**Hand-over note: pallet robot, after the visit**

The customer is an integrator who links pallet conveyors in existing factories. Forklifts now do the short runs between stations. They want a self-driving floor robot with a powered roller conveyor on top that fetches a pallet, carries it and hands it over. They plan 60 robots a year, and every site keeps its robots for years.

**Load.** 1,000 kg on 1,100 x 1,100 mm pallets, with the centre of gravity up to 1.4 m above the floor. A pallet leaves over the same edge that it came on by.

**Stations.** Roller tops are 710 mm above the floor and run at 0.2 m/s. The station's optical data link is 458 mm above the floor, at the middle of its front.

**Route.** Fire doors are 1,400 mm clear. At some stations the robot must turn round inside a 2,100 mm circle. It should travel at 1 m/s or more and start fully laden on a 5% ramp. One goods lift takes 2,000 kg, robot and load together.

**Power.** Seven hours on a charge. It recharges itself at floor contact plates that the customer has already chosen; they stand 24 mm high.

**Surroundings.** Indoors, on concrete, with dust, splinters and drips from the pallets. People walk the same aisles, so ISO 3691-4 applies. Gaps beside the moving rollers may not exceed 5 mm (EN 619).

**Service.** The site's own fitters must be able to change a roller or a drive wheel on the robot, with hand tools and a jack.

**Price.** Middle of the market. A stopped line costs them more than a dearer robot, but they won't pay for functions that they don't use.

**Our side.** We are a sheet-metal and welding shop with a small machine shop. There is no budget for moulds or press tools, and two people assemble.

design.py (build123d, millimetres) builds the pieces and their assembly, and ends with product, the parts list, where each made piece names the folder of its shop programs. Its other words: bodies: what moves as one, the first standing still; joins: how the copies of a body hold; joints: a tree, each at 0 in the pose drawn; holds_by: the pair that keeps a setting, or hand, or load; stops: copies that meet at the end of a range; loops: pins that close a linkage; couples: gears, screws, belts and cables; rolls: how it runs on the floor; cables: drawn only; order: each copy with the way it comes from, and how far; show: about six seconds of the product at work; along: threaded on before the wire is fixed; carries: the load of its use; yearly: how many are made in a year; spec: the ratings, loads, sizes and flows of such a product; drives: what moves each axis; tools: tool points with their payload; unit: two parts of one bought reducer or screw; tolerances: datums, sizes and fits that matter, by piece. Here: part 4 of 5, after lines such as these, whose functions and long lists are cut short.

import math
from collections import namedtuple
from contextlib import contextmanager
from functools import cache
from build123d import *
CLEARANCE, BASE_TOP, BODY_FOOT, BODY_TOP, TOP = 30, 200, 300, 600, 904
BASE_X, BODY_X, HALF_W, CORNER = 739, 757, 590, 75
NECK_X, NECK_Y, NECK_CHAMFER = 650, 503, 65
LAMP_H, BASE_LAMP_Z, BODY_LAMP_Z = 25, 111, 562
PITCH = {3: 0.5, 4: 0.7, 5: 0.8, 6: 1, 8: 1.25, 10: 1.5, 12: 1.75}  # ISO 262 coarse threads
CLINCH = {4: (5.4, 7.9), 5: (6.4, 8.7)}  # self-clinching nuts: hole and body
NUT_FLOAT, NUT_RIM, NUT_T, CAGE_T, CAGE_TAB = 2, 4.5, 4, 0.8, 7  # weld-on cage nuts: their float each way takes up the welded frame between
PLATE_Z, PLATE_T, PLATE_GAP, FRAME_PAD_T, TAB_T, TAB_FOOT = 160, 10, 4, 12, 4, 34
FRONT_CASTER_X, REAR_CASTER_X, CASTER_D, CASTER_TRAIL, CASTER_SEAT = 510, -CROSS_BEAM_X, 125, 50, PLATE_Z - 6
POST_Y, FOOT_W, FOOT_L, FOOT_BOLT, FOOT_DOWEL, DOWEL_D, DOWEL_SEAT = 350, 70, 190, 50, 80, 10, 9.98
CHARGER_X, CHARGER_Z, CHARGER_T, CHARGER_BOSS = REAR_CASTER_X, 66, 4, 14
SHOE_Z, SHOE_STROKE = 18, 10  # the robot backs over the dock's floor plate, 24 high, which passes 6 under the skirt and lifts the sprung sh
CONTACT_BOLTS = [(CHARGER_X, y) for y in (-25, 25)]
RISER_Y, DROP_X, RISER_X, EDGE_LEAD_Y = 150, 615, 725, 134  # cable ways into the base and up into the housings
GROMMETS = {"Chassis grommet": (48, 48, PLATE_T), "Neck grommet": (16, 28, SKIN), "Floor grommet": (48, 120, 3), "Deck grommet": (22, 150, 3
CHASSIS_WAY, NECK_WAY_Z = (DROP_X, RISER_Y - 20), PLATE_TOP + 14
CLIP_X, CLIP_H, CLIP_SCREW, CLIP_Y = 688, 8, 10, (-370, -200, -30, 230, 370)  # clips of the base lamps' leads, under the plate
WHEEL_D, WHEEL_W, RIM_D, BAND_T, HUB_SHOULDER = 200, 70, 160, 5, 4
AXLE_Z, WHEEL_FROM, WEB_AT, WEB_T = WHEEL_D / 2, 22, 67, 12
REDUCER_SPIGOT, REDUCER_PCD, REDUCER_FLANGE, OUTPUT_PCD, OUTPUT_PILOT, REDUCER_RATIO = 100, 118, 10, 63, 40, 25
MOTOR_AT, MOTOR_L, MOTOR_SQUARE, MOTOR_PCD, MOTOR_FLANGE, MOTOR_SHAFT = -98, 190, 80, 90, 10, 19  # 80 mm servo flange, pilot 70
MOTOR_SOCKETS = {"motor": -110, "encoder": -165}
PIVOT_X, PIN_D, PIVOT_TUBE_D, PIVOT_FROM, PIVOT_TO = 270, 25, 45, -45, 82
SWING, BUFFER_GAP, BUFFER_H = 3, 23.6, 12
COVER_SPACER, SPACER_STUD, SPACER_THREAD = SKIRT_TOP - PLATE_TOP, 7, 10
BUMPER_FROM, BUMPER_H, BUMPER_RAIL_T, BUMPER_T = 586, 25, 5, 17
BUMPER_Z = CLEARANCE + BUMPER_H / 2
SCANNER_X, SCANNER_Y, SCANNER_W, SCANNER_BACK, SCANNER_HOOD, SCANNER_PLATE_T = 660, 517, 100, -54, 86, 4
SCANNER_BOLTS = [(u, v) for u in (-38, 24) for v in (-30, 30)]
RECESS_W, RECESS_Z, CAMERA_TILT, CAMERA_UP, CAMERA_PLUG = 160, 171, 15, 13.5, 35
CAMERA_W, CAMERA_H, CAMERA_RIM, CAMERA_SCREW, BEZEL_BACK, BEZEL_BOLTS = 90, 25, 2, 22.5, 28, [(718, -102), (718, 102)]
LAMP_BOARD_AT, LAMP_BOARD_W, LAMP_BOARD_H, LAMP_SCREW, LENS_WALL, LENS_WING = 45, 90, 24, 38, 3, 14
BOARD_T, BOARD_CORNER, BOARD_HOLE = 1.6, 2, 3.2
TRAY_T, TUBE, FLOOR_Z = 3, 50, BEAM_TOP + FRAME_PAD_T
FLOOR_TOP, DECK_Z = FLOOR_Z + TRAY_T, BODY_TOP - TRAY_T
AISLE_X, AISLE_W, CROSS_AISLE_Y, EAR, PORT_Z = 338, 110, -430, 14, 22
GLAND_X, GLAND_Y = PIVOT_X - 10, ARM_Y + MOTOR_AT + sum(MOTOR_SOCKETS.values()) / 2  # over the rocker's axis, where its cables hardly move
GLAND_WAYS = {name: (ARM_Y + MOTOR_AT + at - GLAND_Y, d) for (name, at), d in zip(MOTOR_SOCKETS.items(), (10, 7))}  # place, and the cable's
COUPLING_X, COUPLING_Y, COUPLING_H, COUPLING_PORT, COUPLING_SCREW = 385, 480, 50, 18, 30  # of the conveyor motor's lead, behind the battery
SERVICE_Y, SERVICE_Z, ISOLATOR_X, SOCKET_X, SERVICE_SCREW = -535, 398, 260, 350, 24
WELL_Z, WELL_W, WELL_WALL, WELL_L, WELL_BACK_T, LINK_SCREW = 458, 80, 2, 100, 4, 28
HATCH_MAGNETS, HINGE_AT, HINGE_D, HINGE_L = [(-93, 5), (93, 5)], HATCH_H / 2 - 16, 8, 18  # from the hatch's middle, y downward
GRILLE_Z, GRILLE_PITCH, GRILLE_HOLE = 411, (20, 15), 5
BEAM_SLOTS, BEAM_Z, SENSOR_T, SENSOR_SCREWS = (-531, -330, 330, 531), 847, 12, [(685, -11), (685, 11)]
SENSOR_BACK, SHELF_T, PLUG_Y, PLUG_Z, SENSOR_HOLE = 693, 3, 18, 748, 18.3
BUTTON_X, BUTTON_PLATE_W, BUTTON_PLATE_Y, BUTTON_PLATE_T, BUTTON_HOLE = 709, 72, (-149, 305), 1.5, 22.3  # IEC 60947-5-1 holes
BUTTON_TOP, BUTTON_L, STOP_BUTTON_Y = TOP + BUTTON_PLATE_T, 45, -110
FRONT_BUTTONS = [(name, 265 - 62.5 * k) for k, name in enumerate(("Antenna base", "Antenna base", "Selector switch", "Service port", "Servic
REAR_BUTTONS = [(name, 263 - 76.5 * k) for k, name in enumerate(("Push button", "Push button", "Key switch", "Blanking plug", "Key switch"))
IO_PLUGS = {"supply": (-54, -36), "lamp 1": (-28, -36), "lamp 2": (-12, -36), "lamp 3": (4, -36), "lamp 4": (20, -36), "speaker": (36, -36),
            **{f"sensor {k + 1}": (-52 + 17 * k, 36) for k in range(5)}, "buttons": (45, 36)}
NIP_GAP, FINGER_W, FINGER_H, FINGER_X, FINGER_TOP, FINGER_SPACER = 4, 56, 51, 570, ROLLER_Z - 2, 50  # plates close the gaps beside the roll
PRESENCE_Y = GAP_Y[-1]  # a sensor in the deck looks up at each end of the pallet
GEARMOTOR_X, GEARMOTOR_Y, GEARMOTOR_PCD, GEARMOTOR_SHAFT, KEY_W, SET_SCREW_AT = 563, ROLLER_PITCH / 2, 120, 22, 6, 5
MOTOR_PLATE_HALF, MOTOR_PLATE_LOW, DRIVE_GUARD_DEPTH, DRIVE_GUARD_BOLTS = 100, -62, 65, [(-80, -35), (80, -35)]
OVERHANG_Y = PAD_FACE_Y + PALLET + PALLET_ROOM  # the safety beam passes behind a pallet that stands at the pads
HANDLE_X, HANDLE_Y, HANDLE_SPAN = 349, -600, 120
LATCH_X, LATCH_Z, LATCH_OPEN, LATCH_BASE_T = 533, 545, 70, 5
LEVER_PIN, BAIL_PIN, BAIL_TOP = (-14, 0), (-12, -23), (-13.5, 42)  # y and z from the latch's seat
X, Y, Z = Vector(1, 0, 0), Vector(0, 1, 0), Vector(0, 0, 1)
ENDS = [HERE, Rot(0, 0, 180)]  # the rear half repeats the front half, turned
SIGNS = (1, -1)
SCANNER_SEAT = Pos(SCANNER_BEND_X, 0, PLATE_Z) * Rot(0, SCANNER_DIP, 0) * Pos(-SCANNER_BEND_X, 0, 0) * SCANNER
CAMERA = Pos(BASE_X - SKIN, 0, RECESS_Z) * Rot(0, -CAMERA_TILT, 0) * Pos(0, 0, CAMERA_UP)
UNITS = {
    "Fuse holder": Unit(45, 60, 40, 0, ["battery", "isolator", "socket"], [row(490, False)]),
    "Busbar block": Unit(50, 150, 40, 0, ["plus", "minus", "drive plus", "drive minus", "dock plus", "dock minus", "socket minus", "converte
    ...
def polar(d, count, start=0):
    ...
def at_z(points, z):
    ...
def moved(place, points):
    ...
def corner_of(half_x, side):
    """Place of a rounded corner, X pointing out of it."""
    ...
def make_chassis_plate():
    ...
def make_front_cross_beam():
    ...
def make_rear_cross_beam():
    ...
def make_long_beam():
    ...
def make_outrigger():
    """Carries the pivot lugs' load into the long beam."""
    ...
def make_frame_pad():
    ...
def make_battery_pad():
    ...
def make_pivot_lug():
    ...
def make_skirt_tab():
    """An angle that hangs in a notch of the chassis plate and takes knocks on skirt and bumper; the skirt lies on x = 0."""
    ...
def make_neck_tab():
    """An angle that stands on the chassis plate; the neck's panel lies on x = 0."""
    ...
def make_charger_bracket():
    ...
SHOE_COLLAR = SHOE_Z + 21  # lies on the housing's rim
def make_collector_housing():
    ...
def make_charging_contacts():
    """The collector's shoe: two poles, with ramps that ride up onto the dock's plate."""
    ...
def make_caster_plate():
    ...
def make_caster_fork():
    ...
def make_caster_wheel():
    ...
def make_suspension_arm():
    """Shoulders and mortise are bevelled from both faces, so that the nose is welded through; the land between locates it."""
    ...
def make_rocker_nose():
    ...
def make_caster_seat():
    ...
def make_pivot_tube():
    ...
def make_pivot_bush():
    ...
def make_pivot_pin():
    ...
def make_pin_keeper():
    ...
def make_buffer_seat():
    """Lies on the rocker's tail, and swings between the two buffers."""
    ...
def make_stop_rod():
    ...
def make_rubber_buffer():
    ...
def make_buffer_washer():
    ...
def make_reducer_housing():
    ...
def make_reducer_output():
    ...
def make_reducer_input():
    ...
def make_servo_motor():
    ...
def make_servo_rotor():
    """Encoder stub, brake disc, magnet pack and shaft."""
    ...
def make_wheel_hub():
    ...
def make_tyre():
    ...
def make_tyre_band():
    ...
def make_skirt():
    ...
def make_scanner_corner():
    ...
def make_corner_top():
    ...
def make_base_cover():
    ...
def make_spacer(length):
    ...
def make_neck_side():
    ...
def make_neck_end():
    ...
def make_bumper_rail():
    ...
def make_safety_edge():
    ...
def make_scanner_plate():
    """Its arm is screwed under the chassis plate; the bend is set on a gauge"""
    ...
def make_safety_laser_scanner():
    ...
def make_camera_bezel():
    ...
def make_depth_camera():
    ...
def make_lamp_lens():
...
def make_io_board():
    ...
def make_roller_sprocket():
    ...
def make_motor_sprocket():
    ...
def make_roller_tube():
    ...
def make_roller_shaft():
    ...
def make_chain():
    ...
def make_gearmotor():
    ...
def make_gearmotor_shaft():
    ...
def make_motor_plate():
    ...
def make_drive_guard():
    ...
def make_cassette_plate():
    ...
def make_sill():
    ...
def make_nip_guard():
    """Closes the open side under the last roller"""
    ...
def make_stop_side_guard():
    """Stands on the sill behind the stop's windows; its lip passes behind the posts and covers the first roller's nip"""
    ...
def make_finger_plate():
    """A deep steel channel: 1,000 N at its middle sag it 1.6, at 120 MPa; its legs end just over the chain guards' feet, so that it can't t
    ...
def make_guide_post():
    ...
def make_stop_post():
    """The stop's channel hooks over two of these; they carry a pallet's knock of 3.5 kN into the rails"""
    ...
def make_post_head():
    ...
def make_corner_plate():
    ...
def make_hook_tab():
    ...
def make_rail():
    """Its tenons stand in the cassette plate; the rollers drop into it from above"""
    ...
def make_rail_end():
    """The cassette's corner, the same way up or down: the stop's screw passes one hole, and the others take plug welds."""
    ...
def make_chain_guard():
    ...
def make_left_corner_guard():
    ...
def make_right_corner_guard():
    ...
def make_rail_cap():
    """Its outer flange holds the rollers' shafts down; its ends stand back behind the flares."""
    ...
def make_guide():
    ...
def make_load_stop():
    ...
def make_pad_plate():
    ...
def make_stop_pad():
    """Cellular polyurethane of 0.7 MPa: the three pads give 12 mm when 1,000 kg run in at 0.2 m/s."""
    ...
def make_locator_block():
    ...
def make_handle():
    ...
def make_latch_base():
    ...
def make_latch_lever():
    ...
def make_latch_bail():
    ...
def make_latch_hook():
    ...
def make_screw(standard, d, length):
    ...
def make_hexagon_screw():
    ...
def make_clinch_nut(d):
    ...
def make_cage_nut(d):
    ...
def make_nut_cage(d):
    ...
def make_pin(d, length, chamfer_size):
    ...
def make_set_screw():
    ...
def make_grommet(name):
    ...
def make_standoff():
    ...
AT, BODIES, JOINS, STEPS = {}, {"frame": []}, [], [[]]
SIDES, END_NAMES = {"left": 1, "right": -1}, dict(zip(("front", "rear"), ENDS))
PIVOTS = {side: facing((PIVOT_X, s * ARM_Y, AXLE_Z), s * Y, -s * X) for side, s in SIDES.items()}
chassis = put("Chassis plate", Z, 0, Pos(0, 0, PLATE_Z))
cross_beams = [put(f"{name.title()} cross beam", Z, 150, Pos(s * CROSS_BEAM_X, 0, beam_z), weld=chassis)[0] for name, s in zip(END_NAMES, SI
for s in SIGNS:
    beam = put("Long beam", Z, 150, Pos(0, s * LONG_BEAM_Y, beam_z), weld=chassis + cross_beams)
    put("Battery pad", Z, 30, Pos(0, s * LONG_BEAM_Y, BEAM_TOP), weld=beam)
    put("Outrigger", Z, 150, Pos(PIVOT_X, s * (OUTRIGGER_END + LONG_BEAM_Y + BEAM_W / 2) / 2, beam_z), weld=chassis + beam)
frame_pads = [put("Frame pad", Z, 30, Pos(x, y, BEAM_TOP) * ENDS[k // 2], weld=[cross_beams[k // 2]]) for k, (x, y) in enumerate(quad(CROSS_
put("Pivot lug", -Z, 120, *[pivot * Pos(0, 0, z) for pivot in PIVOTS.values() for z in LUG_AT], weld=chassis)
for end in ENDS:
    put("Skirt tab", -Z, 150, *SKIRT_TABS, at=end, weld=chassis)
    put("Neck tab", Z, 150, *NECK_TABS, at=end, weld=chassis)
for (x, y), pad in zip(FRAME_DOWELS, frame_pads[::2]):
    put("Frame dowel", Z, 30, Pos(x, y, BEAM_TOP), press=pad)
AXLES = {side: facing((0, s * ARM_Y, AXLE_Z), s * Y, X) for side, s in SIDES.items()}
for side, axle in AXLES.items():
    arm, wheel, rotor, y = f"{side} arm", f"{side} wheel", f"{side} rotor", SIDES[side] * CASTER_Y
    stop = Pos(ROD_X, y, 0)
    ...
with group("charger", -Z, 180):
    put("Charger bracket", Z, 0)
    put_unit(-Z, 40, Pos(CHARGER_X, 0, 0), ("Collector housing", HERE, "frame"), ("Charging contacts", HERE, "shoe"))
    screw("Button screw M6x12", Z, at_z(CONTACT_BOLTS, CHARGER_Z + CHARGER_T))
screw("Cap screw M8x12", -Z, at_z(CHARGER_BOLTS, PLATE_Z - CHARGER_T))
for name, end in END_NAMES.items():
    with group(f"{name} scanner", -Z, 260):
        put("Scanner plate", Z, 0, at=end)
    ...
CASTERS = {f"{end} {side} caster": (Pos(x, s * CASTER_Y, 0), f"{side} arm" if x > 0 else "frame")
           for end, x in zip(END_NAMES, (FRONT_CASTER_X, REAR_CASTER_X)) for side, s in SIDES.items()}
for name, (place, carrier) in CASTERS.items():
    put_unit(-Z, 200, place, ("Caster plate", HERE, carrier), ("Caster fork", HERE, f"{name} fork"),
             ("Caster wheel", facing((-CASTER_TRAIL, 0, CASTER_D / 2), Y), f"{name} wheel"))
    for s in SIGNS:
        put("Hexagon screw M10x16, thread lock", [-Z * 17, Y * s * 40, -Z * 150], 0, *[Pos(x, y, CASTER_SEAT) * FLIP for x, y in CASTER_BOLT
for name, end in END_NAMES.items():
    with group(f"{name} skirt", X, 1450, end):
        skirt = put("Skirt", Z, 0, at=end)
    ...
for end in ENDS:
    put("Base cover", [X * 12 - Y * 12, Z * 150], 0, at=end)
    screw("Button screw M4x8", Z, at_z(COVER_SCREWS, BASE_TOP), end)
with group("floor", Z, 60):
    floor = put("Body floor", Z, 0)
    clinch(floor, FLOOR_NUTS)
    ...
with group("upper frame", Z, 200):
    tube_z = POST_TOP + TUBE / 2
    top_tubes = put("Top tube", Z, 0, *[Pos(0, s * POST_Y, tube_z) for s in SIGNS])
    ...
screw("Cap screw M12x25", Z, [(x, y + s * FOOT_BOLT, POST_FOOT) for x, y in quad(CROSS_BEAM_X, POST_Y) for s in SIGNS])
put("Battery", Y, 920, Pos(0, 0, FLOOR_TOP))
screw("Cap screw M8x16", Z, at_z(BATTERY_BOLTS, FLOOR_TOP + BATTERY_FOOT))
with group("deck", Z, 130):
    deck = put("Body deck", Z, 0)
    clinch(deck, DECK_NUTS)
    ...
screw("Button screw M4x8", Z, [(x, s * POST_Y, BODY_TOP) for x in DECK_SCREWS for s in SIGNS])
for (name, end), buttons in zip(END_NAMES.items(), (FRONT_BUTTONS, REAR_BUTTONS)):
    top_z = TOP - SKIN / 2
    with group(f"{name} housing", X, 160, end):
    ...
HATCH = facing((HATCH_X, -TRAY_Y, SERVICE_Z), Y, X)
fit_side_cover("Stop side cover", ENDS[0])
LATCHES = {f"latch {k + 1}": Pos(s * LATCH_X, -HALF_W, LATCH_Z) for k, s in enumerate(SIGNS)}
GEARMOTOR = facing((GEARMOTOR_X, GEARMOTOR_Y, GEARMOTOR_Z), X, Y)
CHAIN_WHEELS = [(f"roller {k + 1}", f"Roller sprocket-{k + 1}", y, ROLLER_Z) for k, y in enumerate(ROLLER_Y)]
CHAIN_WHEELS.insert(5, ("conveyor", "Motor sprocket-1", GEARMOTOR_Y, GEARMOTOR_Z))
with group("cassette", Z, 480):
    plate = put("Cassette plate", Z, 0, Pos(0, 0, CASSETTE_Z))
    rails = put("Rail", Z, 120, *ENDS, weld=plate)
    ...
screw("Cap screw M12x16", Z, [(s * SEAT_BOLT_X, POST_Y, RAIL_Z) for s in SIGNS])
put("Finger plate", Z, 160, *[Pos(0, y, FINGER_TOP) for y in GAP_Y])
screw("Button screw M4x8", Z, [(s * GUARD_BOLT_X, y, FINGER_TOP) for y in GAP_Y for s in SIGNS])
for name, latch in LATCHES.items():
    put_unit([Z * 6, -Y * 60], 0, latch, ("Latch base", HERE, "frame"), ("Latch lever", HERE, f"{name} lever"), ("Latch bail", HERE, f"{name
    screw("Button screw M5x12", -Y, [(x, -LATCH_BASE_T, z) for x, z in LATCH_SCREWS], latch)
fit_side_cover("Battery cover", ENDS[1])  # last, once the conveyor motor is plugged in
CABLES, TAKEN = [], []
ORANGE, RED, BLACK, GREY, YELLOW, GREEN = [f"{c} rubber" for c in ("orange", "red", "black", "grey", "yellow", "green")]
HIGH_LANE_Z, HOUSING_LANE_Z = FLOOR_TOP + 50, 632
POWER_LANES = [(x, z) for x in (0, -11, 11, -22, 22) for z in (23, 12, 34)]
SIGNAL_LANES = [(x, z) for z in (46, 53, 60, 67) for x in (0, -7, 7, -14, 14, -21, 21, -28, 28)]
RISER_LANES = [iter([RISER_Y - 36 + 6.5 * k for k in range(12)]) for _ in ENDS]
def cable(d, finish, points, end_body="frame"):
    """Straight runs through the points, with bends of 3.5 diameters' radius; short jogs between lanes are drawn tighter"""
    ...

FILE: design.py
def port(name, way, copy=0):
    return moved(UNITS[name].places[copy], [terminal(name, way)])


def harness(d, finish, a, b, end_body="frame"):
    """A cable in the first free lane of the body floor's aisles; a and b are the points from each of its ends to an aisle."""
    low, high = sorted(math.copysign(p[1] - CROSS_AISLE_Y, p[0]) for p in (a[-1], b[-1]))
    lanes = POWER_LANES if d > 5 and finish in (RED, BLACK, ORANGE) else SIGNAL_LANES
    lane = next(lane for lane in lanes if not any(lane == other and start < high + 20 and low - 20 < end for other, start, end in TAKEN))
    TAKEN.append((lane, low, high))
    z, (xa, xb) = FLOOR_TOP + lane[1], (math.copysign(AISLE_X + lane[0], p[0]) for p in (a[-1], b[-1]))
    across = [(x, CROSS_AISLE_Y - lane[0], z) for x in (xa, xb) if xa != xb]
    cable(d, finish, [*a, (xa, a[-1][1], z), *across, (xb, b[-1][1], z), *reversed(b)], end_body)


def from_housing(e, points):
    """From points in an end housing down its riser and in to the aisle."""
    y = next(RISER_LANES[e])
    return moved(ENDS[e], [*points, (RISER_X, points[-1][1], HOUSING_LANE_Z), (RISER_X, y, HOUSING_LANE_Z), (RISER_X, y, HIGH_LANE_Z), (AISLE_X + AISLE_W, y, HIGH_LANE_Z)])


def from_base(e, points, above=36):
    """From points in the base up through the floor and in to the aisle."""
    x, y, _ = points[-1]
    return moved(ENDS[e], [*points, (x, y, FLOOR_TOP + above), (AISLE_X + AISLE_W, y, FLOOR_TOP + above)])


def plug(name):
    """The first points of a cable from a plug of the input and output board."""
    x, y, z = moved(IO_BOARD, [(*IO_PLUGS[name], BOARD_T)])[0]
    return [(x, y, z), (RISER_X, y, z)]


def down_riser(points, y, z):
    return [*points, (RISER_X, points[-1][1], HOUSING_LANE_Z), (RISER_X, y, HOUSING_LANE_Z), (RISER_X, y, z)]


def into_lamp(half_x, side, z):
    return moved(Pos(0, 0, z) * corner_of(half_x, side), [(22, 0, 0), (LAMP_BOARD_AT, 0, 0)])


def under_unit(name, way):
    x, y, z = port(name, way)[0]
    return [(x, y, z), (x, y, HOUSING_LANE_Z)]


def under_button(y, lift=0):
    return [(BUTTON_X, y, BUTTON_TOP + lift - BUTTON_L), (BUTTON_X, y, 830), (RISER_X, y, 800)]


def behind_sensor(y):
    return [(SENSOR_BACK, y, BEAM_Z), (RISER_X, y, BEAM_Z), (RISER_X, y, 785)]


def behind_hatch(x, z):
    return [(x, SERVICE_Y + TRAY_T + 40, z), (x, CROSS_AISLE_Y + 30, z)]


def battery_lead(k, y, x):
    post = moved(Pos(0, 0, FLOOR_TOP), BATTERY_PLUGS)[k]
    return [post, (post[0], y, post[2]), (x, y, post[2])]


# Rails: 51.2 V, 100 A from the battery through the main fuse and the isolator to the battery busbar (16 mm2);
#   51.2 V, 100 A from there through safety contactors 1 and 2, in series, to the drive busbar; 2 closes first, and the resistor across 1 precharges it;
#   each branch has a fused way of its own: converter 10 A, precharge 3 A, dock 80 A; wheel drives 50 A, chopper 50 A, conveyor drive 15 A;
#   the chopper holds the drive busbar under 60 V when a full or cold battery takes no charge: 3.5 kW, and 1.2 kJ in a laden stop;
#   51.2 V, 60 A from the collector through contactor 3, which closes only on the dock, to the battery busbar;
#   51.2 V, 20 A from the charging socket through contactor 4 and a 30 A fuse to the battery's side of the isolator. The charger's 24 V pilot closes
#   contactor 4, so the open socket is dead; its plug contact tells the safety controller, which then allows no travel;
#   24 V, 10 A from the converter through the fused terminal block to computer, safety controller, switch, brake release unit and both IO boards.
# On and off: the first key switch enables the converter; its second contact, on the rear IO board, shuts the computer down within the converter's delay.
# Wheel motors: each by its servo drive (60 A peak, limited to 130 N m at the wheel), a 6 mm2 power cable, and a cable for encoder and 24 V brake, which the drive switches.
# Brake release: while the second key switch is held, the release unit's own battery lifts both brakes, and the dead robot can be pushed.
# Conveyor motor: by the conveyor drive (20 A peak) in the front housing, one hybrid cable for phases, Hall sensors and brake, parted at its coupling.
# Stop buttons, safety edges and scanners: two channels each to the safety controller, which feeds the scanners and the coils of contactors 1 to 3;
#   it also takes the front reset button and the mode selector; its cable to each wheel drive carries STO, 24 V for logic and brake, and the safe encoder.
# Conveyor against travel: the safety controller's cable to the conveyor drive carries STO in two channels, and the 24 V of its brake. It releases them only
#   while both safe encoders stand still, the wheel drives are in STO with their brakes shut, and the scanners see the station's contour.
#   It frees the wheels only while the conveyor is in STO, and so braked, and the tested safety beam across the open side is clear:
#   the overhang sensor, which it feeds and tests, must see the rear housing's wall. Any other distance, or no echo, counts as blocked.
# The four through-beams, which tell where the pallet is and which a seated one blocks, presence sensors, rear buttons, lamps and speaker: the IO board of their end.
# CAN: rear IO board, computer, left drive, right drive, conveyor drive, front IO board; the battery has a port of its own on the computer.
# Cameras, optical links, inertial sensor: the computer. Scanners' data, wireless client, service ports: the Ethernet switch.
# No fans: 150 W leave through 5 m2 of steel, at 6 K. No earth wires: nothing is over 60 V.
LEAD_X = AISLE_X - AISLE_W / 2
for (side, s), copy, gland in zip(SIDES.items(), (0, 1), GLANDS):
    for way, finish in (("motor", ORANGE), ("encoder", GREEN)):
        x, y, z = moved(AXLES[side], [(MOTOR_SQUARE / 2 + 22, 0, MOTOR_AT + MOTOR_SOCKETS[way])])[0]
        slack = [(x + 30, y, z), (PIVOT_X - 60, y, z - 15), (GLAND_X, y, z - 15)]
        harness(GLAND_WAYS[way][1], finish, port("Servo drive", way, copy), [(x, y, z), *slack, (GLAND_X, y, HIGH_LANE_Z), (LEAD_X, y, HIGH_LANE_Z)], f"{side} arm")
    harness(10, BLACK, port("Drive busbar", side), port("Servo drive", "supply", copy))
    harness(5, YELLOW, port("Safety controller", f"{side} drive"), port("Servo drive", "safety", copy))
    harness(4, GREY, port("Brake release unit", side), port("Servo drive", "release", copy))
dock = [from_base(1, [(-CHARGER_X, 5 * s, CHARGER_Z + CHARGER_BOSS), (-CHARGER_X, 5 * s, z), (DROP_X - 12, 5 * s, z), (DROP_X - 12, CHASSIS_WAY[1] - 6 * s, z)], 30)
        for s in SIGNS for z in [PLATE_Z - 35 + 5 * s]]
for d, finish, a, b in (
        (8, RED, battery_lead(0, 400, LEAD_X), port("Fuse holder", "battery")),
        (8, BLACK, battery_lead(1, 430, LEAD_X), port("Busbar block", "minus")),
        (8, RED, behind_hatch(ISOLATOR_X - 15, SERVICE_Z + 12), port("Fuse holder", "isolator")),
        (8, RED, behind_hatch(ISOLATOR_X + 15, SERVICE_Z - 12), port("Busbar block", "plus")),
        (8, RED, port("Busbar block", "drive plus"), port("Contactor", "in", 0)),
        (8, RED, port("Contactor", "out", 0), port("Contactor", "in", 1)),
        (8, RED, port("Contactor", "out", 1), port("Drive busbar", "plus")),
        (8, BLACK, port("Busbar block", "drive minus"), port("Drive busbar", "minus")),
        (8, BLACK, port("Drive busbar", "chopper"), port("Brake chopper", "bus")),
        (8, RED, dock[0], port("Contactor", "in", 2)),
        (8, RED, port("Contactor", "out", 2), port("Busbar block", "dock plus")),
        (8, BLACK, dock[1], port("Busbar block", "dock minus")),
        (6, RED, behind_hatch(SOCKET_X - 12, SERVICE_Z + 12), port("Contactor", "in", 3)),
        (6, RED, port("Contactor", "out", 3), port("Fuse holder", "socket")),
        (6, BLACK, behind_hatch(SOCKET_X + 12, SERVICE_Z + 12), port("Busbar block", "socket minus")),
        (4, GREY, behind_hatch(SOCKET_X + 12, SERVICE_Z - 12), port("Contactor", "coil", 3)),
        (4, YELLOW, behind_hatch(SOCKET_X - 12, SERVICE_Z - 12), port("Safety controller", "socket")),
        (4, RED, port("Busbar block", "precharge"), port("Precharge resistor", "in")),
        (4, RED, port("Precharge resistor", "out"), port("Contactor", "tap", 0)),
        (6, BLACK, port("Busbar block", "converter"), port("Converter", "in")),
        (6, BLACK, port("Converter", "out"), port("Terminal block", "supply")),
        (6, BLACK, port("Drive busbar", "conveyor"), from_housing(0, under_unit("Conveyor drive", "supply"))),
        (5, YELLOW, port("Safety controller", "conveyor"), from_housing(0, under_unit("Conveyor drive", "safety"))),
        *[(5, BLACK, port("Terminal block", way), port(unit, "supply"))
          for way, unit in (("computer", "Computer"), ("safety", "Safety controller"), ("switch", "Ethernet switch"), ("release", "Brake release unit"))],
        *[(4, YELLOW, port("Safety controller", f"contactor {k + 1}"), port("Contactor", "coil", k)) for k in range(3)],
        (5, GREEN, port("Terminal block", "rear CAN"), port("Computer", "CAN in")),
        (5, GREEN, port("Computer", "CAN out"), port("Servo drive", "CAN in", 0)),
        (5, GREEN, port("Servo drive", "CAN out", 0), port("Servo drive", "CAN in", 1)),
        (5, GREEN, port("Servo drive", "CAN out", 1), from_housing(0, under_unit("Conveyor drive", "CAN in"))),
        (5, GREEN, port("Terminal block", "front CAN"), from_housing(0, under_unit("Conveyor drive", "CAN out"))),
        (5, GREEN, battery_lead(2, 360, -LEAD_X), port("Computer", "battery")),
        (4, GREY, port("Computer", "inertial"), port("Inertial sensor", "USB")),
        (5, GREEN, port("Ethernet switch", "computer"), port("Computer", "Ethernet")),
        (5, GREEN, port("Ethernet switch", "safety"), port("Safety controller", "Ethernet")),
        (5, GREEN, port("Ethernet switch", "wireless"), from_housing(0, under_unit("Wireless client", "Ethernet"))),
        (4, YELLOW, port("Safety controller", "mode"), from_housing(0, under_button(FRONT_BUTTONS[2][1]))),
        (5, GREEN, port("Ethernet switch", "service 1"), from_housing(0, under_button(FRONT_BUTTONS[3][1]))),
        (5, GREEN, port("Ethernet switch", "service 2"), from_housing(0, under_button(FRONT_BUTTONS[4][1]))),
        (4, YELLOW, port("Safety controller", "reset"), from_housing(0, under_button(FRONT_BUTTONS[5][1]))),
        (4, GREY, port("Converter", "enable"), from_housing(1, under_button(REAR_BUTTONS[2][1]))),
        (4, GREY, port("Brake release unit", "key"), from_housing(1, under_button(REAR_BUTTONS[4][1])))):
    harness(d, finish, a, b)
x, y, z = moved(GEARMOTOR, [(65, 0, -190)])[0]
near, far = [[(COUPLING_X + s * COUPLING_PORT, COUPLING_Y, height) for height in (DECK_Z - COUPLING_H, 510)] for s in SIGNS]
cable(6, ORANGE, [*down_riser(under_unit("Conveyor drive", "motor"), RISER_Y - 64, 480), (680, 230, 480), (near[0][0], 230, 480), (*near[0][:2], 480), near[0]])
cable(6, ORANGE, [*far, (far[0][0], 260, 510), (x, 200, z), (x, y, z)])
for (_, y), s in zip(FRONT_BUTTONS[:2], SIGNS):
    x, top_y, z = moved(UNITS["Wireless client"].places[0], [(UNITS["Wireless client"].depth, -15 * s, PORT_Z)])[0]
    cable(3, BLACK, [*under_button(y)[:2], (x, top_y, 805), (x, top_y, z)])
for _, y in REAR_BUTTONS[:3]:
    cable(4, GREY, moved(ENDS[1], [*under_button(y), (*plug("buttons")[1][:2], 800), *reversed(plug("buttons"))]))

for e, (name, end) in enumerate(END_NAMES.items()):
    harness(7, BLACK, port("Terminal block", f"{name} IO"), from_housing(e, plug("supply")))
    harness(5, YELLOW, port("Safety controller", f"{name} stop"), from_housing(e, under_button(STOP_BUTTON_Y, GUARD_FLOOR)))
    for d, finish, unit, s in ((6, YELLOW, "Safety controller", 1), (5, GREEN, "Ethernet switch", -1)):
        lead = moved(SCANNER_SEAT, [(SCANNER_BACK - back, 12 * s, NECK_WAY_Z - PLATE_Z) for back in (14, 32)])
        harness(d, finish, port(unit, f"{name} scanner"), from_base(e, [*lead, (DROP_X - 8 * s, 380, NECK_WAY_Z), (DROP_X - 8 * s, RISER_Y + 30 + 6 * s, NECK_WAY_Z)]))
    harness(4, YELLOW, port("Safety controller", f"{name} edge"), from_base(e, [(BASE_X + BUMPER_RAIL_T, EDGE_LEAD_Y, BUMPER_Z), (DROP_X, EDGE_LEAD_Y, BUMPER_Z)], 40))
    harness(4, GREY, port("Computer", f"{name} camera"), from_base(e, [*moved(CAMERA, [(-CAMERA_H, CAMERA_PLUG, 0)]), (NECK_X + 20, CAMERA_PLUG, NECK_WAY_Z),
                                                                       (DROP_X, CAMERA_PLUG, NECK_WAY_Z), (DROP_X, RISER_Y - 34, NECK_WAY_Z)]))
    link = moved(end, [(0, WELL_L - TRAY_Y, WELL_Z), (0, -390, WELL_Z)])
    harness(4, GREY, [*link, (-LEAD_X, link[1][1], WELL_Z)], port("Computer", f"{name} link"))
    for k, side in enumerate(SIGNS):
        cable(5, GREY, moved(end, [*down_riser(plug(f"lamp {k + 1}"), RISER_Y + 56 + 6 * side, BODY_LAMP_Z), (RISER_X, side * 440, BODY_LAMP_Z), *into_lamp(BODY_X, side, BODY_LAMP_Z)]))
        y, clip_z, lamp_points = CHASSIS_WAY[1] + 6 * side, PLATE_Z - CLIP_H / 2, into_lamp(BASE_X, side, BASE_LAMP_Z)
        cable(5, GREY, moved(end, [*down_riser(plug(f"lamp {k + 3}"), RISER_Y - 47 + 3 * side, 380), (DROP_X + 12, y, 380), (DROP_X + 12, y, PLATE_Z - 30), (CLIP_X, y, clip_z),
                                   (CLIP_X, side * 395, clip_z), (CLIP_X, side * 440, BASE_LAMP_Z), *lamp_points]))
    cable(4, GREY, moved(end, [*down_riser(plug("speaker"), RISER_Y - 56, GRILLE_Z), (RISER_X, 52, GRILLE_Z)]))
    for k, y in zip((1, 2, 4, 5), BEAM_SLOTS):
        lead, way = behind_sensor(y), plug(f"sensor {k}")
        cable(4, GREY, moved(end, [*lead, (*way[1][:2], 785), *reversed(way)]))
    if name == "front":
        harness(4, YELLOW, port("Safety controller", "overhang"), from_housing(e, [*behind_sensor(OVERHANG_Y), (RISER_X, 400, 700)]))
    beside_tube = POST_Y + TUBE / 2 + 5
    cable(4, GREY, moved(end, [*down_riser(plug("sensor 3"), RISER_Y + 44, 535), (RISER_X, beside_tube, 535), (0, beside_tube, 535), (0, PRESENCE_Y, 535), (0, PRESENCE_Y, BODY_TOP - BUTTON_L)]))

if __name__ == "__main__":
    assembly = Compound(children=[
        *[place * make_chassis_plate() for place in AT["Chassis plate"]],  # Chassis plate
        *[place * make_front_cross_beam() for place in AT["Front cross beam"]],  # Front cross beam
        *[place * make_rear_cross_beam() for place in AT["Rear cross beam"]],  # Rear cross beam
        *[place * make_long_beam() for place in AT["Long beam"]],  # Long beam
        *[place * make_battery_pad() for place in AT["Battery pad"]],  # Battery pad
        *[place * make_outrigger() for place in AT["Outrigger"]],  # Outrigger
        *[place * make_frame_pad() for place in AT["Frame pad"]],  # Frame pad
        *[place * make_pivot_lug() for place in AT["Pivot lug"]],  # Pivot lug
        *[place * make_skirt_tab() for place in AT["Skirt tab"]],  # Skirt tab
        *[place * make_neck_tab() for place in AT["Neck tab"]],  # Neck tab
        *[place * make_pin(DOWEL_D, 24, 1) for place in AT["Frame dowel"]],  # Frame dowel
        *[place * make_caster_plate() for place in AT["Caster plate"]],  # Caster plate
        *[place * make_caster_fork() for place in AT["Caster fork"]],  # Caster fork
        *[place * make_caster_wheel() for place in AT["Caster wheel"]],  # Caster wheel
        *[place * make_hexagon_screw() for place in AT["Hexagon screw M10x16, thread lock"]],  # Hexagon screw M10x16, thread lock
        *[place * make_suspension_arm() for place in AT["Suspension arm"]],  # Suspension arm
        *[place * make_rocker_nose() for place in AT["Rocker nose"]],  # Rocker nose
        *[place * make_caster_seat() for place in AT["Caster seat"]],  # Caster seat
        *[place * make_buffer_seat() for place in AT["Buffer seat"]],  # Buffer seat
        *[place * make_stop_rod() for place in AT["Stop rod"]],  # Stop rod
        *[place * make_pivot_tube() for place in AT["Pivot tube"]],  # Pivot tube
        *[place * make_pivot_bush() for place in AT["Pivot bush"]],  # Pivot bush
        *[place * make_screw("ISO4762", 8, 25) for place in AT["Cap screw M8x25, thread lock"]],  # Cap screw M8x25, thread lock
        *[place * make_reducer_housing() for place in AT["Reducer housing"]],  # Reducer housing
        *[place * make_reducer_output() for place in AT["Reducer output"]],  # Reducer output
        *[place * make_reducer_input() for place in AT["Reducer input"]],  # Reducer input
        *[place * make_screw("ISO4762", 8, 20) for place in AT["Cap screw M8x20, thread lock"]],  # Cap screw M8x20, thread lock
        *[place * make_servo_motor() for place in AT["Servo motor"]],  # Servo motor
        *[place * make_servo_rotor() for place in AT["Servo rotor"]],  # Servo rotor
        *[place * make_screw("ISO4762", 6, 20) for place in AT["Cap screw M6x20, thread lock"]],  # Cap screw M6x20, thread lock
        *[place * make_wheel_hub() for place in AT["Wheel hub"]],  # Wheel hub
        *[place * make_tyre() for place in AT["Tyre"]],  # Tyre
        *[place * make_tyre_band() for place in AT["Tyre band"]],  # Tyre band
        *[place * make_pivot_pin() for place in AT["Pivot pin"]],  # Pivot pin
        *[place * make_pin_keeper() for place in AT["Pin keeper"]],  # Pin keeper
        *[place * make_screw("ISO7380", 6, 12) for place in AT["Button screw M6x12, thread lock"]],  # Button screw M6x12, thread lock
        *[place * make_screw("ISO7380", 10, 25) for place in AT["Button screw M10x25, thread lock"]],  # Button screw M10x25, thread lock
        *[place * make_rubber_buffer() for place in AT["Rubber buffer"]],  # Rubber buffer
        *[place * make_screw("ISO4762", 8, 16) for place in AT["Cap screw M8x16, thread lock"]],  # Cap screw M8x16, thread lock
        *[place * make_screw("ISO4762", 8, 12) for place in AT["Cap screw M8x12, thread lock"]],  # Cap screw M8x12, thread lock
        *[place * make_buffer_washer() for place in AT["Buffer washer"]],  # Buffer washer
        *[place * make_charger_bracket() for place in AT["Charger bracket"]],  # Charger bracket
        *[place * make_collector_housing() for place in AT["Collector housing"]],  # Collector housing
        *[place * make_charging_contacts() for place in AT["Charging contacts"]],  # Charging contacts
        *[place * make_scanner_plate() for place in AT["Scanner plate"]],  # Scanner plate
        *[place * make_safety_laser_scanner() for place in AT["Safety laser scanner"]],  # Safety laser scanner
        *[place * make_screw("ISO7380", 5, 12) for place in AT["Button screw M5x12, thread lock"]],  # Button screw M5x12, thread lock
        *[place * make_camera_bezel() for place in AT["Camera bezel"]],  # Camera bezel
        *[place * make_depth_camera() for place in AT["Depth camera"]],  # Depth camera
        *[place * make_screw("ISO7380", 3, 6) for place in AT["Button screw M3x6, nylon patch"]],  # Button screw M3x6, nylon patch
        *[place * make_screw("ISO7380", 4, 8) for place in AT["Button screw M4x8, thread lock"]],  # Button screw M4x8, thread lock
        *[place * make_spacer(COVER_SPACER) for place in AT["Cover spacer"]],  # Cover spacer
        *[place * make_neck_side() for place in AT["Neck side"]],  # Neck side
        *[place * make_grommet("Chassis grommet") for place in AT["Chassis grommet"]],  # Chassis grommet
        *[place * make_cable_clip() for place in AT["Cable clip"]],  # Cable clip
        *[place * make_neck_end() for place in AT["Neck end"]],  # Neck end
        *[place * make_grommet("Neck grommet") for place in AT["Neck grommet"]],  # Neck grommet
        *[place * make_skirt() for place in AT["Skirt"]],  # Skirt
        *[place * make_scanner_corner() for place in AT["Scanner corner"]],  # Scanner corner
        *[place * make_corner_top() for place in AT["Corner top"]],  # Corner top
        *[place * make_bumper_rail() for place in AT["Bumper rail"]],  # Bumper rail
        *[place * make_screw("ISO7380", 4, 6) for place in AT["Button screw M4x6, thread lock"]],  # Button screw M4x6, thread lock
        *[place * make_safety_edge() for place in AT["Safety edge"]],  # Safety edge
        *[place * make_lamp_lens() for place in AT["Lamp lens"]],  # Lamp lens
        *[place * make_lamp_board() for place in AT["Lamp board"]],  # Lamp board
        *[place * make_screw("ISO7380", 3, 8) for place in AT["Button screw M3x8, nylon patch"]],  # Button screw M3x8, nylon patch
        *[place * make_base_cover() for place in AT["Base cover"]],  # Base cover
        *[place * make_body_floor() for place in AT["Body floor"]],  # Body floor
        *[place * make_clinch_nut(4) for place in AT["Clinch nut M4"]],  # Clinch nut M4
        *[place * make_clinch_nut(5) for place in AT["Clinch nut M5"]],  # Clinch nut M5
        *[place * make_nut_cage(4) for place in AT["Nut cage M4"]],  # Nut cage M4
        *[place * make_cage_nut(4) for place in AT["Cage nut M4"]],  # Cage nut M4
        *[place * make_nut_cage(5) for place in AT["Nut cage M5"]],  # Nut cage M5
        *[place * make_cage_nut(5) for place in AT["Cage nut M5"]],  # Cage nut M5
        *[place * make_battery_keeper() for place in AT["Battery keeper"]],  # Battery keeper
        *[place * make_battery_guide() for place in AT["Battery guide"]],  # Battery guide
        *[place * make_grommet("Floor grommet") for place in AT["Floor grommet"]],  # Floor grommet
        *[place * make_cable_gland() for place in AT["Cable gland"]],  # Cable gland
        *[place * make_cable_ring() for place in AT["Cable ring"]],  # Cable ring
        *[place * make_unit("Servo drive") for place in AT["Servo drive"]],  # Servo drive
        *[place * make_unit("Contactor") for place in AT["Contactor"]],  # Contactor
        *[place * make_unit("Converter") for place in AT["Converter"]],  # Converter
        *[place * make_unit("Fuse holder") for place in AT["Fuse holder"]],  # Fuse holder
        *[place * make_unit("Busbar block") for place in AT["Busbar block"]],  # Busbar block
        *[place * make_unit("Drive busbar") for place in AT["Drive busbar"]],  # Drive busbar
        *[place * make_unit("Brake chopper") for place in AT["Brake chopper"]],  # Brake chopper
        *[place * make_unit("Brake release unit") for place in AT["Brake release unit"]],  # Brake release unit
        *[place * make_unit("Precharge resistor") for place in AT["Precharge resistor"]],  # Precharge resistor
        *[place * make_unit("Computer") for place in AT["Computer"]],  # Computer
        *[place * make_unit("Safety controller") for place in AT["Safety controller"]],  # Safety controller
        *[place * make_unit("Ethernet switch") for place in AT["Ethernet switch"]],  # Ethernet switch
        *[place * make_unit("Inertial sensor") for place in AT["Inertial sensor"]],  # Inertial sensor
        *[place * make_unit("Terminal block") for place in AT["Terminal block"]],  # Terminal block
        *[place * make_service_bracket() for place in AT["Service bracket"]],  # Service bracket
        *[place * make_screw("ISO7380", 5, 8) for place in AT["Button screw M5x8, thread lock"]],  # Button screw M5x8, thread lock
        *[place * make_battery_isolator() for place in AT["Battery isolator"]],  # Battery isolator
        *[place * make_charging_socket() for place in AT["Charging socket"]],  # Charging socket
        *[place * make_speaker() for place in AT["Speaker"]],  # Speaker
        *[place * make_top_tube() for place in AT["Top tube"]],  # Top tube
        *[place * make_end_tube() for place in AT["End tube"]],  # End tube
        *[place * make_post() for place in AT["Post"]],  # Post
        *[place * make_post_foot() for place in AT["Post foot"]],  # Post foot
        *[place * make_seat_pad() for place in AT["Seat pad"]],  # Seat pad
        *[place * make_pin(DOWEL_D, 18, 1) for place in AT["Cassette dowel"]],  # Cassette dowel
        *[place * make_screw("ISO4762", 12, 25) for place in AT["Cap screw M12x25, thread lock"]],  # Cap screw M12x25, thread lock
        *[place * make_battery() for place in AT["Battery"]],  # Battery
        *[place * make_body_deck() for place in AT["Body deck"]],  # Body deck
        *[place * make_motor_gasket() for place in AT["Motor gasket"]],  # Motor gasket
        *[place * make_seat_gasket() for place in AT["Seat gasket"]],  # Seat gasket
        *[place * make_motor_coupling() for place in AT["Motor coupling"]],  # Motor coupling
        *[place * make_housing_wall() for place in AT["Housing wall"]],  # Housing wall
        *[place * make_panel_frame() for place in AT["Panel frame"]],  # Panel frame
        *[place * make_front_inner_wall() for place in AT["Front inner wall"]],  # Front inner wall
        *[place * make_inner_wall() for place in AT["Inner wall"]],  # Inner wall
        *[place * make_sensor_shelf() for place in AT["Sensor shelf"]],  # Sensor shelf
        *[place * make_top_bridge() for place in AT["Top bridge"]],  # Top bridge
        *[place * make_overhang_sensor() for place in AT["Overhang sensor"]],  # Overhang sensor
        *[place * make_beam_sensor() for place in AT["Beam sensor"]],  # Beam sensor
        *[place * make_screw("ISO4762", 3, 16) for place in AT["Cap screw M3x16, nylon patch"]],  # Cap screw M3x16, nylon patch
        *[place * make_presence_sensor() for place in AT["Presence sensor"]],  # Presence sensor
        *[place * make_panel_nut(18) for place in AT["Sensor nut"]],  # Sensor nut
        *[place * make_hole_plug() for place in AT["Hole plug"]],  # Hole plug
        *[place * make_screw("ISO7380", 4, 12) for place in AT["Button screw M4x12, thread lock"]],  # Button screw M4x12, thread lock
        *[place * make_grommet("Deck grommet") for place in AT["Deck grommet"]],  # Deck grommet
        *[place * make_gear_plate() for place in AT["Gear plate"]],  # Gear plate
        *[place * make_standoff() for place in AT["Standoff"]],  # Standoff
        *[place * make_io_board() for place in AT["IO board"]],  # IO board
        *[place * make_unit("Conveyor drive") for place in AT["Conveyor drive"]],  # Conveyor drive
        *[place * make_unit("Wireless client") for place in AT["Wireless client"]],  # Wireless client
        *[place * make_top_cover() for place in AT["Top cover"]],  # Top cover
        *[place * make_front_button_plate() for place in AT["Front button plate"]],  # Front button plate
        *[place * make_button_guard() for place in AT["Button guard"]],  # Button guard
        *[place * make_emergency_stop_button() for place in AT["Emergency stop button"]],  # Emergency stop button
        *[place * make_antenna_base() for place in AT["Antenna base"]],  # Antenna base
        *[place * make_selector_switch() for place in AT["Selector switch"]],  # Selector switch
        *[place * make_service_port() for place in AT["Service port"]],  # Service port
        *[place * make_push_button() for place in AT["Push button"]],  # Push button
        *[place * make_panel_nut(22) for place in AT["Panel nut"]],  # Panel nut
        *[place * make_corner_cap() for place in AT["Corner cap"]],  # Corner cap
        *[place * make_service_panel() for place in AT["Service panel"]],  # Service panel
        *[place * make_rear_button_plate() for place in AT["Rear button plate"]],  # Rear button plate
        *[place * make_key_switch() for place in AT["Key switch"]],  # Key switch
        *[place * make_blanking_plug() for place in AT["Blanking plug"]],  # Blanking plug
        *[place * make_stop_side_cover() for place in AT["Stop side cover"]],  # Stop side cover
        *[place * make_sensor_well() for place in AT["Sensor well"]],  # Sensor well
        *[place * make_well_back() for place in AT["Well back"]],  # Well back
        *[place * make_hatch_frame() for place in AT["Hatch frame"]],  # Hatch frame
        *[place * make_pin(8, 3, 0.2) for place in AT["Magnet"]],  # Magnet
        *[place * make_optical_link() for place in AT["Optical link"]],  # Optical link
        *[place * make_battery_cover() for place in AT["Battery cover"]],  # Battery cover
        *[place * make_hatch() for place in AT["Hatch"]],  # Hatch
        *[place * make_hinge_pin() for place in AT["Hinge pin"]],  # Hinge pin
        *[place * make_hinge_barrel() for place in AT["Hinge barrel"]],  # Hinge barrel
        *[place * make_cassette_plate() for place in AT["Cassette plate"]],  # Cassette plate
        *[place * make_sill() for place in AT["Sill"]],  # Sill
        *[place * make_nip_guard() for place in AT["Nip guard"]],  # Nip guard
        *[place * make_guide_post() for place in AT["Guide post"]],  # Guide post
        *[place * make_corner_plate() for place in AT["Corner plate"]],  # Corner plate
        *[place * make_stop_post() for place in AT["Stop post"]],  # Stop post
        *[place * make_post_head() for place in AT["Post head"]],  # Post head
        *[place * make_motor_plate() for place in AT["Motor plate"]],  # Motor plate
        *[place * make_hook_tab() for place in AT["Hook tab"]],  # Hook tab
        *[place * make_latch_hook() for place in AT["Latch hook"]],  # Latch hook
        *[place * make_handle() for place in AT["Handle"]],  # Handle
        *[place * make_locator_block() for place in AT["Locator block"]],  # Locator block
        *[place * make_gearmotor() for place in AT["Gearmotor"]],  # Gearmotor
        *[place * make_gearmotor_shaft() for place in AT["Gearmotor shaft"]],  # Gearmotor shaft
        *[place * make_motor_sprocket() for place in AT["Motor sprocket"]],  # Motor sprocket
        *[place * make_set_screw() for place in AT["Set screw, thread lock"]],  # Set screw, thread lock
        *[place * make_chain_guard() for place in AT["Chain guard"]],  # Chain guard
        *[place * make_spacer(FINGER_SPACER) for place in AT["Finger spacer"]],  # Finger spacer
        *[place * make_finger_plate() for place in AT["Finger plate"]],  # Finger plate
        *[place * make_rail() for place in AT["Rail"]],  # Rail
        *[place * make_rail_end() for place in AT["Rail end"]],  # Rail end
        *[place * make_roller_tube() for place in AT["Roller tube"]],  # Roller tube
        *[place * make_roller_sprocket() for place in AT["Roller sprocket"]],  # Roller sprocket
        *[place * make_roller_shaft() for place in AT["Roller shaft"]],  # Roller shaft
        *[place * make_chain() for place in AT["Chain"]],  # Chain
        *[place * make_spacer(DRIVE_GUARD_DEPTH) for place in AT["Guard spacer"]],  # Guard spacer
        *[place * make_drive_guard() for place in AT["Drive guard"]],  # Drive guard
        *[place * make_stop_side_guard() for place in AT["Stop side guard"]],  # Stop side guard
        *[place * make_left_corner_guard() for place in AT["Left corner guard"]],  # Left corner guard
        *[place * make_right_corner_guard() for place in AT["Right corner guard"]],  # Right corner guard
        *[place * make_rail_cap() for place in AT["Rail cap"]],  # Rail cap
        *[place * make_guide() for place in AT["Guide"]],  # Guide
        *[place * make_screw("ISO7380", 8, 20) for place in AT["Button screw M8x20, thread lock"]],  # Button screw M8x20, thread lock
        *[place * make_load_stop() for place in AT["Load stop"]],  # Load stop
        *[place * make_pad_plate() for place in AT["Pad plate"]],  # Pad plate
        *[place * make_stop_pad() for place in AT["Stop pad"]],  # Stop pad
        *[place * make_screw("ISO7380", 6, 16) for place in AT["Button screw M6x16, thread lock"]],  # Button screw M6x16, thread lock
        *[place * make_screw("ISO4762", 12, 16) for place in AT["Cap screw M12x16, thread lock"]],  # Cap screw M12x16, thread lock
        *[place * make_latch_base() for place in AT["Latch base"]],  # Latch base
        *[place * make_latch_lever() for place in AT["Latch lever"]],  # Latch lever
        *[place * make_latch_bail() for place in AT["Latch bail"]],  # Latch bail
    ])

# ---------------------------------------------------------------- product

WHITE, BLUE, FRAME_GREY, STEEL, SHEET, STAINLESS = "#f4f4f4 paint", "#17468c paint", "#3a3d42 paint", "mild steel S235", "steel DC01", "stainless steel 304"


def made(material, finish, *names):
    return {name: {"folder": name.lower().replace(" ", "_"), "material": material, "finish": finish} for name in names}


def bought(what, finish, grams, material="steel", threads=()):
    return {"bought": what, "finish": finish, "grams": grams, "material": material, **({"threads": list(threads)} if threads else {})}


def tapped(d, points, way, depth, pitch=None, male=False):
    return [{"male": male, "d": d, "pitch": pitch or PITCH[d], "from": list(p), "to": list(Vector(*p) + way * depth)} for p in points]


def panel_part(what, finish, grams):
    return bought(what, finish, grams, "plastic", tapped(22, [(0, 0, 0)], -Z, BUTTON_L, 1, True))


CASTER = "twin-wheel swivel caster 125 mm, polyurethane, 750 kg, plate 135 x 110"
SERVO = "servo motor 48 V 1 kW 3000 rpm 3.2 N m, 80 mm flange, with safety encoder and brake 4 N m"
REDUCER = f"planetary wheel reducer {REDUCER_RATIO}:1, 130 N m, output bearings for 8 kN, lip seal"
GEARED = "brushless geared motor 48 V 400 W, 45 N m and 50 rpm at its output, with Hall encoder and brake 90 N m"
TYRE = "press-on tyre 200 x 70 x 160, polyurethane 92 Shore A cast on a steel band with an H7 bore, 700 kg"
COLLECTOR = "sprung charging collector, two poles, 60 V 60 A, 10 mm stroke"
ROLLER = "pallet roller 76 x 3, polished stainless tube, 5 kN, sealed ball bearings, two 08B-1 sprockets of 16 teeth, shaft 20 with flats 14"
HINGE = "weld-on pin hinge 8 x 31 with a stop at 90 degrees"
CAGED = f"weld-on cage nut M{{}}, floats {NUT_FLOAT} mm each way"
LATCH = "adjustable toggle latch, stainless, 3 kN"
SCREW_STANDARDS = {"Cap": "ISO4762", "Button": "ISO7380", "Hexagon": "ISO4017"}
PIECES = {
    **made(STEEL, FRAME_GREY, "Chassis plate", "Front cross beam", "Rear cross beam", "Long beam", "Outrigger", "Frame pad", "Battery pad", "Pivot lug", "Skirt tab", "Neck tab", "Body floor", "Battery guide",
           "Battery keeper", "Post", "Post foot", "Top tube", "End tube", "Seat pad", "Chain guard"),
    **made("structural steel S355", "zinc steel", "Suspension arm", "Rocker nose", "Pivot tube", "Caster seat", "Buffer seat"),
    **made(STEEL, "zinc steel", "Pin keeper", "Charger bracket", "Scanner plate", "Service bracket"),
    **made("steel C45", "nickel", "Pivot pin"),
    **made("steel C45", "zinc steel", "Stop rod", "Wheel hub"),
    **made("foam", "#c9cacc plastic", "Stop pad"),
    **made("foam", "black rubber", "Motor gasket", "Seat gasket"),
    **made(SHEET, BLUE, "Skirt", "Scanner corner", "Corner top", "Base cover", "Neck side", "Neck end"),
    **made("aluminium 6063-T6", "aluminium", "Bumper rail"),
    **made(SHEET, FRAME_GREY, "Stop side guard"),
    **made("PA12", BLUE, "Camera bezel"),
    **made("PA12", WHITE, "Left corner guard", "Right corner guard"),
    **made("acrylic", "white plastic", "Lamp lens"),
    **made("FR4", "white plastic", "Lamp board"),
    **made("FR4", "green plastic", "IO board"),
    **made(SHEET, WHITE, "Housing wall", "Inner wall", "Sensor shelf", "Top bridge", "Corner cap", "Top cover", "Service panel",
           "Stop side cover", "Battery cover", "Hatch", "Hatch frame", "Rail cap"),
    **made(STEEL, WHITE, "Body deck", "Panel frame", "Sensor well", "Well back", "Sill", "Nip guard", "Guide post", "Corner plate", "Post head", "Motor plate", "Hook tab"),
    **made("structural steel S355", WHITE, "Cassette plate", "Stop post", "Rail", "Rail end", "Load stop"),
    **made("galvanised steel DX51D", "zinc steel", "Gear plate", "Drive guard", "Pad plate", "Finger plate"),
    **made("aluminium 5052-H32", "#8e9094 paint", "Front button plate", "Rear button plate"),
    **made("aluminium 6061-T6", "aluminium", "Locator block"),
    **made(STAINLESS, "stainless steel", "Guide"),
    **made("case-hardening steel 16MnCr5", "blackened steel", "Motor sprocket"),
    **made(SHEET, WHITE, "Front inner wall"),
    "Roller tube": bought(ROLLER, "chrome", 6900, "stainless steel"),
    "Roller sprocket": bought(ROLLER, "blackened steel", 1000),
    "Roller shaft": bought(ROLLER, "steel", 3200),
    "Caster plate": bought(CASTER, "zinc steel", 1400),
    "Caster fork": bought(CASTER, "zinc steel", 1900),
    "Caster wheel": bought(CASTER, "#b5452a plastic", 3400, "polyurethane"),
    "Servo motor": bought(SERVO, "black paint", 3100, "aluminium"),
    "Servo rotor": bought(SERVO, "steel", 1100),
    "Reducer housing": bought(REDUCER, "dark grey paint", 3900, threads=tapped(6, at_z(polar(MOTOR_PCD, 4, 45), MOTOR_AT), Z, 14)),
    "Reducer output": bought(REDUCER, "steel", 2400, threads=tapped(8, at_z(polar(OUTPUT_PCD, 6), WEB_AT), -Z, 9.5)),
    "Reducer input": bought(REDUCER, "steel", 300),
    "Tyre": bought(TYRE, "#b5452a plastic", 720, "polyurethane"),
    "Tyre band": bought(TYRE, "steel", 1420),
    "Pivot bush": bought("flanged sintered bronze bush ISO 2795 25 x 32 x 27", "bronze", 65, "bronze"),
    "Rubber buffer": bought("hollow rubber buffer 34 x 17.5 x 12", "black rubber", 10, "rubber"),
    **{name: bought(f"rubber cable grommet {w} x {length} for a wall of {t} mm", "black rubber", round((w + length) / 8), "rubber") for name, (w, length, t) in GROMMETS.items()},
    "Cable gland": bought("split gland plate with clamping grommets for two cables", "black plastic", 85, "plastic"),
    "Cable ring": bought("screw-on cable ring 72 x 78", "black plastic", 9, "plastic"),
    "Cable clip": bought("screw-on cable clip for 5 mm", "black plastic", 1, "plastic"),
    "Hole plug": bought("snap-in hole plug for 18.3 mm, nylon", "#55585c plastic", 1, "plastic"),
    "Motor coupling": bought("motor plug coupling, two keyed M23 sockets, 60 V 20 A", "black plastic", 160, "plastic", tapped(4, [(s * COUPLING_SCREW, 0, 0) for s in SIGNS], -Z, 9)),
    "Hinge pin": bought(HINGE, WHITE, 18),
    "Hinge barrel": bought(HINGE, WHITE, 7),
    "Buffer washer": bought("large washer ISO 7093 for M10", "zinc steel", 12),
    "Collector housing": bought(COLLECTOR, "black plastic", 260, "plastic", tapped(6, [(0, y, CHARGER_Z) for _, y in CONTACT_BOLTS], -Z, 11)),
    "Charging contacts": bought(COLLECTOR, "#b8733a plastic", 420, "plastic"),
    "Safety laser scanner": bought("safety laser scanner 275 degrees, 24 V 4 W", "#1b1c1e plastic", 670, "aluminium", tapped(5, at_z(SCANNER_BOLTS, 0), Z, 9)),
    "Depth camera": bought("stereo depth camera 90 x 25 x 25, USB 5 V 2 W", "#3f8f8c plastic", 72, "aluminium", tapped(3, [(-CAMERA_H, s * CAMERA_SCREW, 0) for s in SIGNS], X, 4.5)),

    "Safety edge": bought("pressure-sensitive safety edge 25 x 17, 24 V, self-adhesive", "black rubber", 480, "rubber EPDM"),
    **{name: bought(f"hexagon spacer M4 x {length}, male and female", "zinc steel", length // 3,
                    threads=tapped(4, [(0, 0, 0)], -Z, SPACER_STUD, male=True) + tapped(4, [(0, 0, length)], -Z, SPACER_THREAD))
       for name, length in (("Cover spacer", COVER_SPACER), ("Guard spacer", DRIVE_GUARD_DEPTH), ("Finger spacer", FINGER_SPACER))},
    "Battery": bought("lithium iron phosphate battery 51.2 V 100 Ah with BMS protection and thermistor", "#25282c paint", 48000),
    "Servo drive": bought("servo drive 48 V 30 A, 60 A peak, CANopen, STO, brake output with release input", "#2b2e33 paint", 900, "aluminium"),
    "Contactor": bought("DC contactor 80 V 150 A, coil 24 V with suppressor and mirror contact", "black plastic", 430, "plastic"),
    "Converter": bought("DC-DC converter 48 V to 24 V 10 A 240 W, remote on and off with 60 s delay", "aluminium", 800, "aluminium"),
    "Fuse holder": bought("fuse holder with fuses 80 V 100 A and 30 A", "#33363a plastic", 160, "plastic"),
    "Busbar block": bought("two-pole busbar terminal block 150 A with cover and branch fuses", "#a3281e plastic", 360, "plastic"),
    "Drive busbar": bought("two-pole busbar terminal block 150 A with cover and four branch fuses", "#a3281e plastic", 260, "plastic"),
    "Brake chopper": bought("brake chopper 59 V with resistor 1 ohm, 5 kJ a stop, and thermal cut-out", "aluminium", 750, "aluminium"),
    "Brake release unit": bought("brake release unit 24 V 2 A with lead buffer battery 1.2 Ah and fuse", "#9a9da2 paint", 1500, "plastic"),
    "Precharge resistor": bought("precharge resistor 47 ohm 50 W, aluminium clad", "#c8a21e paint", 90, "aluminium"),
    "Computer": bought("fanless navigation computer 24 V 45 W, CAN, Ethernet, USB", "#4a4e55 paint", 2100, "aluminium"),
    "Safety controller": bought("safety controller 24 V 8 W with speed monitor", "#e6c21a plastic", 950, "plastic"),
    "Ethernet switch": bought("Ethernet switch 24 V 5 W, eight ports, with power over Ethernet", "#2f5f9e paint", 350, "aluminium"),
    "Inertial sensor": bought("inertial sensor, USB 5 V", "#d9701e paint", 70, "aluminium"),
    "Terminal block": bought("fused terminal block 24 V 10 A, nine ways", "#9a9da2 plastic", 220, "plastic"),
    "Conveyor drive": bought("brushless motor drive 48 V 10 A, 20 A peak, CANopen, STO, brake output fed through STO", "#2b2e33 paint", 420, "aluminium"),
    "Wireless client": bought("wireless LAN client 24 V 5 W, powered over Ethernet, outside antennas", "#9a9da2 paint", 260, "aluminium"),
    "Battery isolator": bought("battery isolator switch 60 V 150 A", "#c0281e plastic", 220, "plastic", tapped(4, [(s * SERVICE_SCREW, 0, 0) for s in SIGNS], Y, 9)),
    "Charging socket": bought("charging socket 60 V 30 A with pilot and plug contacts", "black plastic", 140, "plastic", tapped(4, [(s * SERVICE_SCREW, 0, 0) for s in SIGNS], Y, 9)),
    "Speaker": bought("voice alarm speaker 24 V 5 W", "black plastic", 480, "plastic"),
    "Optical link": bought("optical data link 24 V 2 W", "black plastic", 60, "plastic"),
    "Beam sensor": bought("through-beam photoelectric sensor 24 V with test input", "black plastic", 25, "plastic"),
    "Overhang sensor": bought("time-of-flight photoelectric sensor 24 V, red laser class 1, 2 m, with a taught window on the background and test input", "black plastic", 20, "plastic"),
    "Presence sensor": bought("photoelectric presence sensor M18 with background suppression, 200 mm, 24 V, IP67", "#55585c plastic", 45, "plastic", tapped(18, [(0, 0, 0)], -Z, BUTTON_L, 1, True)),
    "Sensor nut": bought("thin lock nut for sensors, 18 x 1", "nickel", 6, "brass", tapped(18, [(0, 0, 0)], Z, 4, 1)),
    "Panel nut": bought("panel lock nut 22 x 1", "nickel", 8, "brass", tapped(22, [(0, 0, 0)], Z, 4, 1)),
    "Emergency stop button": panel_part("emergency stop button 22 mm, two break contacts, 24 V", "#cc1f26 plastic", 55),
    "Button guard": bought("guard for a 22 mm emergency stop button", "#e3a01c plastic", 45, "plastic"),
    "Push button": panel_part("push button switch 22 mm, 24 V", "stainless steel", 35),
    "Key switch": panel_part("key switch 22 mm, 24 V", "nickel", 55),
    "Selector switch": panel_part("selector switch 22 mm, 24 V", "#77797d plastic", 35),
    "Service port": panel_part("panel socket 22 mm with cap, for service", "black plastic", 25),
    "Antenna base": panel_part("low panel antenna 22 mm, 2.4 and 5 GHz", "#9a9da2 plastic", 30),
    "Blanking plug": panel_part("blanking plug 22 mm", "#8e9094 plastic", 12),
    "Gearmotor": bought(GEARED, "black paint", 7200, "aluminium", tapped(8, at_z(polar(GEARMOTOR_PCD, 4, 45), 0), -Z, 18)),
    "Gearmotor shaft": bought(GEARED, "steel", 900),
    "Chain": bought("roller chain 08B-1, 12.7 mm pitch, 38 links with connecting link", "blackened steel", 335),
    "Handle": bought("offset bow handle 120 mm, stainless", "stainless steel", 70, "stainless steel", tapped(5, [(s * HANDLE_SPAN / 2, 0, 0) for s in SIGNS], -Z, 9)),
    **{name: bought(LATCH, "stainless steel", grams, "stainless steel") for name, grams in (("Latch base", 130), ("Latch lever", 55), ("Latch bail", 25))},
    "Latch hook": bought("catch plate for a toggle latch, stainless", "stainless steel", 22, "stainless steel"),
    **{name: {"bought": f"{SCREW_STANDARDS[name.split()[0]]} {name.split()[2].strip(',')}", "finish": "zinc steel"} for name in AT if " screw M" in name},
    **{f"Clinch nut M{d}": {"bought": f"CLINCH M{d}"} for d in CLINCH},
    **{f"Nut cage M{d}": bought(CAGED.format(d), "steel", 4) for d in CLINCH},
    **{f"Cage nut M{d}": bought(CAGED.format(d), "steel", 5, threads=tapped(d, [(0, 0, 0)], Z, NUT_T)) for d in CLINCH},
    "Set screw, thread lock": {"bought": "ISO4026 M6x10"}, "Standoff": {"bought": "STANDOFF M3x10"},
    "Frame dowel": {"bought": "ISO2338 10x24"}, "Cassette dowel": {"bought": "ISO2338 10x18"}, "Magnet": {"bought": "MAGNET 8x3"},
}


def hinge(name, on, moves, at, axis, **words):
    return {"name": name, "type": "hinge", "on": on, "moves": moves, "at": list(at.position), "axis": list(axis), **words}


product = {
    "name": "Conveyor-top mobile robot, 1000 kg",
    "yearly": 60,
    "pieces": PIECES,
    "bodies": BODIES,
    "joins": JOINS,
    "joints": [
        *[joint for side, axle in AXLES.items() for joint in (
            hinge(f"{side} suspension", "frame", f"{side} arm", PIVOTS[side], Y, range=[-SWING, SWING]),
            hinge(f"{side} wheel", f"{side} arm", f"{side} wheel", axle * Pos(0, 0, WHEEL_FROM + WHEEL_W / 2), Y),
            hinge(f"{side} rotor", f"{side} arm", f"{side} rotor", axle * Pos(0, 0, MOTOR_AT), Y))],
        *[joint for name, (place, carrier) in CASTERS.items() for joint in (
            hinge(f"{name} swivel", carrier, f"{name} fork", place * Pos(0, 0, 137), Z),
            hinge(f"{name} wheel", f"{name} fork", f"{name} wheel", place * Pos(-CASTER_TRAIL, 0, CASTER_D / 2), Y))],
        *[hinge(name, "frame", name, Pos(GEARMOTOR_X if name == "conveyor" else 0, y, z), X) for name, _, y, z in CHAIN_WHEELS],
        *[joint for k, (name, latch) in enumerate(LATCHES.items()) for joint in (
            hinge(name, "frame", f"{name} lever", latch * Pos(0, *LEVER_PIN), -X, range=[0, LATCH_OPEN], holds_by=[f"Latch base-{k + 1}", f"Latch lever-{k + 1}"]),
            hinge(f"{name} bail", f"{name} lever", f"{name} bail", latch * Pos(0, *BAIL_PIN), X))],
        hinge("hatch", "frame", "hatch", HATCH * Pos(0, HINGE_AT, HINGE_D / 2), X, range=[0, 90], holds_by=["Magnet-1", "Hatch-1"]),
        {"name": "collector", "type": "slide", "on": "frame", "moves": "shoe", "at": [CHARGER_X, 0, SHOE_COLLAR], "axis": [0, 0, 1], "range": [0, SHOE_STROKE], "holds_by": "load"},
    ],
